**Light-driven soft crawling microrobot, 10 mm**

**Who needs it and why**
- Our soft-robotics group studies how small, soft-bodied animals move. We need a soft robot of similar size that crawls on light alone, on the level and up a wall.
- We will make it at our own bench, film it and change it between experiments.

**What it must do**
- Crawl in a straight line, forwards and backwards on command. Steering is not needed.
- Level speed: at least 0.8 mm/min.
- Speed up a vertical wall: at least 0.5 mm/min.
- Travel on one slide: at least 50 mm.
- Pull at stall: at least three times its own weight.
- Light off, on a wall: stay attached and creep no more than 0.3 mm/min.
- Let either end bend 25° up or down within its last 2 mm without damage.

**Size and mass**
- Body length: 10 mm nominal.
- Moving mass: 2.5 mg at most.
- No tether and no power source on board.

**What it must work with**
- Glass microscope slides, 76 × 26 × 1 mm. We reuse them, so they must come clean with water.
- An aluminium stage that clamps the slide flat by its long edges and can turn upright.
- A continuous 532 nm laser, up to 2 W at the slide, with a 3 mm spot (at half peak). It scans one 90 mm line centred on the slide, at up to 100 mm/s, and can be blanked between scans.
- A closed enclosure at 20 °C, which can be purged with dry nitrogen to 2% relative humidity.
- A shutter that closes within 0.1 s if the scan stops. Such a stop must not ruin the robot.

**Volume and cost**
- 40 a year, in small batches.
- Cheap: we treat each robot as a consumable.

## Design

## What a milligram crawler has to overcome

At the 2.5 mg limit the robot weighs 0.025 mN, so three times its weight is about 0.075 mN. The forces are tiny. The hard part is grip: on a vertical wall gravity presses nothing against the glass, so dry friction has no normal force to work with.

The load cases are:

- level crawling at 0.8 mm/min, or 0.013 mm/s;
- climbing at 0.5 mm/min against its own weight;
- hanging on the wall with the light off;
- a stopped scan, with all the heat in one place.

## Holding on and moving at the same time

A liquid layer solves the grip: it wets both faces and resists sliding in shear. The robot then has to move without breaking that layer.

| Option | Sized for this job | Result |
|---|---|---|
| Strip that arches and flattens | Shortening a 10 mm span by 0.1 mm lifts its middle by √(3 × 10 × 0.1 / 8) = 0.6 mm | Tears a thin liquid layer open; rejected |
| Body on light-driven legs | Six feet of 0.5 × 0.5 mm give 1.5 mm² of contact, against 28 mm² for a flat foot | Creeps about 19 times as fast on a wall; rejected |
| Flat strip with a travelling zone of shortening | The whole foot stays wet | Chosen |

The laser spot runs along the strip. The zone under it warms and shortens lengthwise, then cools and recovers. One piece is therefore body, foot, motor and return spring, and reversing the sweep reverses the travel.

## The liquid must thin when warm

With equal drag everywhere, the push and the recovery would cancel and the strip would stay where it is. It advances only because the warm zone slips more easily than the cool lengths.

| Liquid | Behaviour | Result |
|---|---|---|
| Water | At 0.001 Pa·s, a 1.5 mg strip slides down a wall at 2.6 mm/s on a 0.005 mm layer | Rejected |
| Silicone oil | Thins by only about a tenth from 25 to 32 °C, and does not rinse off with water | Rejected |
| Glycerin | Falls from 0.9 to 0.5 Pa·s over the same range, and rinses off | Chosen |

The glycerin layer is 0.005 mm thick. With a mean of 0.8 Pa·s under the 28 mm² foot, drag is 0.8e-6 × 28 / 0.005 = 0.0045 N per mm/s. The strip's 0.015 mN weight then gives a creep of 0.2 mm/min. A 0.02 mm layer would creep four times as fast and leave only 0.2 mm/min of climb, below the target.

Surface tension keeps the strip from peeling. At 0.063 N/m, one 2.8 mm end edge alone can carry 0.18 mN, about twelve times the weight.

The layer is 76 mm long, the whole slide, and 5 mm wide. That leaves 1.1 mm beside each edge of the strip for drift, since the robot cannot steer.

Glycerin draws water from room air. If it thins to 0.04 Pa·s, creep rises twentyfold to about 4 mm/min and climbing is lost. The purge to 2% humidity is therefore a running condition.

## Sizing the strip

The material is a nematic liquid crystal elastomer with a red azo dye that absorbs the green beam. Its molecules lie along the length, uniformly through the thickness, so it shortens instead of curling. I expect 18% of free shortening between 20 and 120 °C, or 0.18% per kelvin.

- **Length, 10 mm:** set by the brief.
- **Width, 2.8 mm:** just inside the 3 mm spot, so while the strip is centred under the beam its edges still get at least half of the peak light.
- **Thickness, 0.05 mm:** the volume is 1.4 mm³ and, at about 1.1 mg/mm³, the mass is about 1.5 mg. A 0.1 mm film would weigh about 3 mg and break the limit.

For a 30° bend over 2 mm, the radius is 3.8 mm and the surface strain is 0.025 / 3.8 = 0.7%. An elastomer takes that easily, so the ends need no hinge.

## What the beam gives against what the crawl needs

I run 0.62 W at the strip. The sweep is 16 mm at 25 mm/s, so the spot's centre passes each end by 3 mm, and the sweep has to be shifted along the slide as the robot moves. It takes 0.64 s of each 0.9 s cycle, and the beam is dark for the rest.

- **Stroke:** I estimate a swing in mean temperature of 8.7 K per watt. That gives 10 × 0.0018 × 8.7 × 0.62 = 0.097 mm.
- **Step:** an estimated 15.5% of the stroke remains, or 0.015 mm a pass.
- **Speed:** 0.015 / 0.9 = 0.0167 mm/s, or 1.0 mm/min, against 0.8 needed.
- **Climb:** 1.0 − 0.2 = 0.8 mm/min, against 0.5 needed.
- **Thrust at stall:** 0.0045 × 0.0167 = 0.075 mN, five times the weight.

The film's own pull is not the limit. With an assumed modulus of 1 MPa, 0.097 mm of shortening in a 3 mm zone makes 1 × 0.032 × 0.14 mm² = 4.5 mN when blocked. The glycerin is the bearing, and it sets the thrust. There is no reducer.

The strip's back should reach about 42 °C on the clamped slide. I cap the power at 1 W, because the film must never exceed 120 °C even if the spot stands still.

## Making forty a year

| Piece | Material | Process | What it asks of the shape |
|---|---|---|---|
| Body strip | Nematic liquid crystal elastomer; handled as a rubber for cutting and density | Cast, aligned and cured in a glass cell, then cut on one plate | Uniform thickness, straight edges, long side along the alignment |
| Mucus film | Glycerin, 99.5% | Bought, spread with a blade | Plain wet band |

The cell's gap sets the 0.05 mm thickness, to ±0.005 mm. Its rubbed plates set the alignment, to within 5° of the long side on both faces. The mixture by weight is 77% monomer, 20% crosslinker, 2% photoinitiator and 1% dye. Two cells of some twenty strips each would just make the year's 40, with none over for rejects. At this volume a mould or cutting die would not pay.

The robot has no cables, hoses, board or sensor. The camera reads its progress.

## Laying it down and taking it off

1. Clamp the slide on the stage and spread the glycerin along its full length.
2. Lay the strip on from above without stretching it, and work out the bubbles.
3. Shut the enclosure, purge it and let the glycerin dry.
4. Align the sweep at low power, then raise the power until the strip shortens by 0.1 mm.
5. Time it on the level both ways, then turn the stage upright.

For service, peel the strip off with tweezers and rinse the slide. A worn strip is replaced.

## Check against the brief

| Target | Verdict |
|---|---|
| Straight travel, both ways | To be tested; both ends are alike and the sweep reverses |
| Level, 0.8 mm/min | To be tested; 1.0 calculated |
| Wall, 0.5 mm/min | To be tested; 0.8 calculated |
| Travel, 50 mm | Met for room: 76 − 10 = 66 mm, with the whole foot wet at both ends |
| Pull, three times its weight | To be tested; five times calculated |
| Creep, 0.3 mm/min, and staying attached | To be tested; 0.2 calculated |
| End bend, 25° in 2 mm | Met: 30° gives 0.7% strain |
| Length, 10 mm | Met |
| Moving mass, 2.5 mg | Met: about 1.5 mg |
| No tether or power on board | Met |
| Slide, stage, laser and enclosure | Met: the sweep reaches 41 mm from centre at the ends of travel, within the 45 mm available |
| Slides clean with water | Met: glycerin dissolves |
| Stopped scan | To be tested at 1 W; the shutter closes within 0.1 s |
| 40 a year | Not shown: 2 × 20 = 40 leaves no margin, so the good strips from a first cell have to be counted; a third cell is needed if strips are rejected |
| Cheap | Not costed |

I accept these weak spots:

- The robot cannot steer, and if it drifts sideways one edge gets less light.
- It slips slowly down a wall whenever the light is off.
- It climbs only in dry air, and needs the stage to carry heat away.
- Thrust and creep depend directly on a 0.005 mm layer spread by hand, so an uneven layer will show as uneven speed. At 0.8 Pa·s, a layer above about 0.0075 mm lets the strip creep down a wall faster than 0.3 mm/min, so time the creep with the light off before each climb, and spread a thinner layer if it is too fast.

design.py (build123d, millimetres) builds the pieces and their assembly, and ends with product, the parts list, where each made piece names the folder of its shop programs. Its other words: bodies: what moves as one, the first standing still; joints: a tree, each at 0 in the pose drawn; lifts_off: kept on by its weight, or free to be pulled out; cables: drawn only; order: each copy with the way it comes from, and how far; show: about six seconds of the product at work; limbs: a latch, tab or flap that bends as part of its piece; yearly: how many are made in a year; spec: the ratings, loads, sizes and flows of such a product; drives: what moves each axis.

FILE: design.py
"""Light-driven snail robot: one strip of liquid crystal elastomer that crawls on glycerin.

A laser spot runs along the strip. The dye in the film turns the light into heat, the warm
zone shortens lengthwise, and this zone travels from end to end like a snail's pedal wave.
It slips on the glycerin that it has warmed while the cooler lengths hold, so each pass
leaves a step in the direction of the sweep. The strip is body, foot, motor and return
spring at once.
"""
from build123d import *


# Body strip
LENGTH = 10  # the molecules are aligned along this side, through the whole thickness
WIDTH = 2.8
THICKNESS = 0.05  # the gap of the glass cell in which the film is cured
FOOT_AREA = LENGTH * WIDTH
ROBOT_GRAMS = 0.0015

FILM = "nematic liquid crystal elastomer"
SHOP_GRADE = "rubber"
MIXTURE = {  # per cent by weight
    "monomer, 4-methoxyphenyl 4-(6-acryloyloxyhexyloxy)benzoate": 77,
    "crosslinker, 1,4-bis[4-(3-acryloyloxypropoxy)benzoyloxy]-2-methylbenzene": 20,
    "photoinitiator, phenylbis(2,4,6-trimethylbenzoyl)phosphine oxide": 2,
    "azo dye, Disperse Red 1": 1,
}
THICKNESS_TOLERANCE = 0.005
ALIGNMENT_TOLERANCE = 5  # degrees off the long side, on both faces
ROOM_C, HOT_C = 20, 120  # the film loses its order between these, and is never run hotter
FREE_SHORTENING = 0.18  # of its length, from ROOM_C to HOT_C; an estimate

# Mucus film. The ground under it is a glass slide, clamped flat on the rig's aluminium stage, which takes the heat.
TRACK_LENGTH = 76  # wet over the whole length of a microscope slide
TRACK_WIDTH = 5  # the robot cannot steer, and may drift a millimetre each way
MUCUS_THICKNESS = 0.005  # the strip slips 0.2 mm a minute on a wall, and so climbs at 0.8
MUCUS_GRAMS = round(TRACK_LENGTH * TRACK_WIDTH * MUCUS_THICKNESS * 1.26e-3, 4)  # 1.26 g/cm3
VISCOSITY = 0.8e-6  # N s / mm2, the mean under the working foot: 0.9e-6 at rest (25 C), 0.5e-6 in the warm zone (32 C)
MOST_HUMIDITY = 2  # per cent, by dry nitrogen in the rig's enclosure: in room air the film draws water and is too thin to climb on

# Beam, the robot's only supply and control; all are estimates
WAVELENGTH_NM, SPOT = 532, 3  # the spot is measured at half its peak
BEAM_WATTS = 0.62  # at the strip, whose back then reaches 42 C (73 C on a slide without the stage)
MOST_WATTS = 1  # on the stage only: 56 C, and still under HOT_C if the spot stands still
SWEEP, SWEEP_SPEED = 16, 25  # mm and mm/s; the spot passes both ends
PASS_SECONDS = 0.9  # the beam is dark from the end of one sweep to the start of the next
SHUTTER_SECONDS = 0.1  # the beam is cut so soon after the scan stops

# Motion
WARMING = 8.7  # K a watt by which the strip's mean temperature swings in a pass; an estimate
STROKE = LENGTH * FREE_SHORTENING / (HOT_C - ROOM_C) * WARMING * BEAM_WATTS  # the strip shortens by 0.1 mm
STROKE_KEPT = 0.155  # the share that stays as a step, since warm glycerin drags less than cool; an estimate
CRAWL_SPEED = STROKE * STROKE_KEPT / PASS_SECONDS  # 0.015 mm a pass, 1 mm a minute on the level
THRUST = VISCOSITY * FOOT_AREA * CRAWL_SPEED / MUCUS_THICKNESS  # newtons at which it slips back a step a pass: 5 times its weight
TRAVEL = (TRACK_LENGTH - LENGTH) / 2  # the whole foot is still wet at either end
HEAD_LENGTH, HEAD_BEND = 2, 30  # the end that rides up an obstacle and down its far side
MID_PLANE = MUCUS_THICKNESS + THICKNESS / 2
SHOW_REACH = 2 * LENGTH
TIME_LAPSE = 720


def make_body_strip():
    """The whole robot: a flat film with square-cut ends, alike at both."""
    with BuildPart() as strip:
        with BuildSketch():
            Rectangle(LENGTH, WIDTH)
        extrude(amount=THICKNESS)
    return strip.part


def make_mucus_film():
    """The glycerin along the track: bearing and adhesive. It slows a slip, but does not lock."""
    with BuildPart() as film:
        with BuildSketch():
            Rectangle(TRACK_LENGTH, TRACK_WIDTH)
        extrude(amount=MUCUS_THICKNESS)
    return film.part


def crawl_through(*places):
    """The robot crawls steadily from place to place; reversing the sweep reverses it."""
    return [{"move": {"crawl": end}, "seconds": round(abs(end - start) / CRAWL_SPEED / TIME_LAPSE, 1), "steady": True}
            for start, end in zip(places, places[1:])]


if __name__ == "__main__":
    body_strip = make_body_strip()
    mucus_film = make_mucus_film()
    assembly = Compound(children=[
        Location((0, 0, 0)) * mucus_film,  # Mucus film-1
        Location((0, 0, MUCUS_THICKNESS)) * body_strip,  # Body strip-1
    ])

product = {
    "name": "Light-driven snail robot, 10 mm",
    "yearly": 40,  # an estimate for a laboratory demonstrator: two cells of some twenty strips each
    "pieces": {
        # The gloss and colour are those of the dyed film itself, which has no coat.
        "Body strip": {"folder": "body_strip", "material": SHOP_GRADE, "stock": FILM, "finish": "#962e02 plastic"},
        "Mucus film": {"bought": "glycerin 99.5%", "material": "glycerin", "finish": "clear", "grams": MUCUS_GRAMS},
    },
    "bodies": {"track": ["Mucus film-1"], "body": ["Body strip-1"]},
    # The strip lies free on its track, with no guide and no stop: it halts where the sweep ends, and is
    # peeled off with tweezers. Wet adhesion keeps it on rather than its weight, even upside down
    "joints": [
        {"name": "crawl", "type": "slide", "on": "track", "moves": "body", "at": [0, 0, MID_PLANE],
         "axis": [1, 0, 0], "range": [-TRAVEL, TRAVEL], "lifts_off": True},
    ],
    # The one piece has no pivots and bends all along. The bend, which only the ground causes, is gathered at one end
    "limbs": [
        {"name": "passive bend", "of": "Body strip-1",
         "box": [[LENGTH / 2 - HEAD_LENGTH, -WIDTH, -THICKNESS], [LENGTH / 2, WIDTH, 2 * THICKNESS]],
         "at": [LENGTH / 2 - HEAD_LENGTH, 0, MID_PLANE], "axis": [0, -1, 0], "range": [-HEAD_BEND, HEAD_BEND]},
    ],
    # A travelling-wave motor: the strip is its active part, and the wet track only takes the reaction. The wave
    # is a strain inside the one piece, not a joint; it sets thrust and speed by STROKE, and is not drawn
    "drives": [
        {"joint": "crawl", "by": ["Mucus film-1", "Body strip-1"], "rated": THRUST, "peak": THRUST,
         "speed": CRAWL_SPEED, "brake": False},
    ],
    # The robot has no supply rail, board, sensor or cable. Laser, scanner and stage stand apart in their enclosure,
    # and are left out. Key switch, lid switch, stop button and the scanner's fault contact lie in series on the
    # laser's interlock, and each of them closes its shutter within SHUTTER_SECONDS.
    "cables": [],
    "order": [
        {"put": ["Mucus film-1"]},
        {"put": ["Body strip-1"], "from": [0, 0, 1], "travel": 3},  # laid on without stretching
    ],
    "show": crawl_through(0, SHOW_REACH, -SHOW_REACH, 0),
    "spec": {  # the robot with its wet track
        "size": [TRACK_LENGTH, TRACK_WIDTH, THICKNESS + MUCUS_THICKNESS],
        "grams": ROBOT_GRAMS + MUCUS_GRAMS,
    },
}
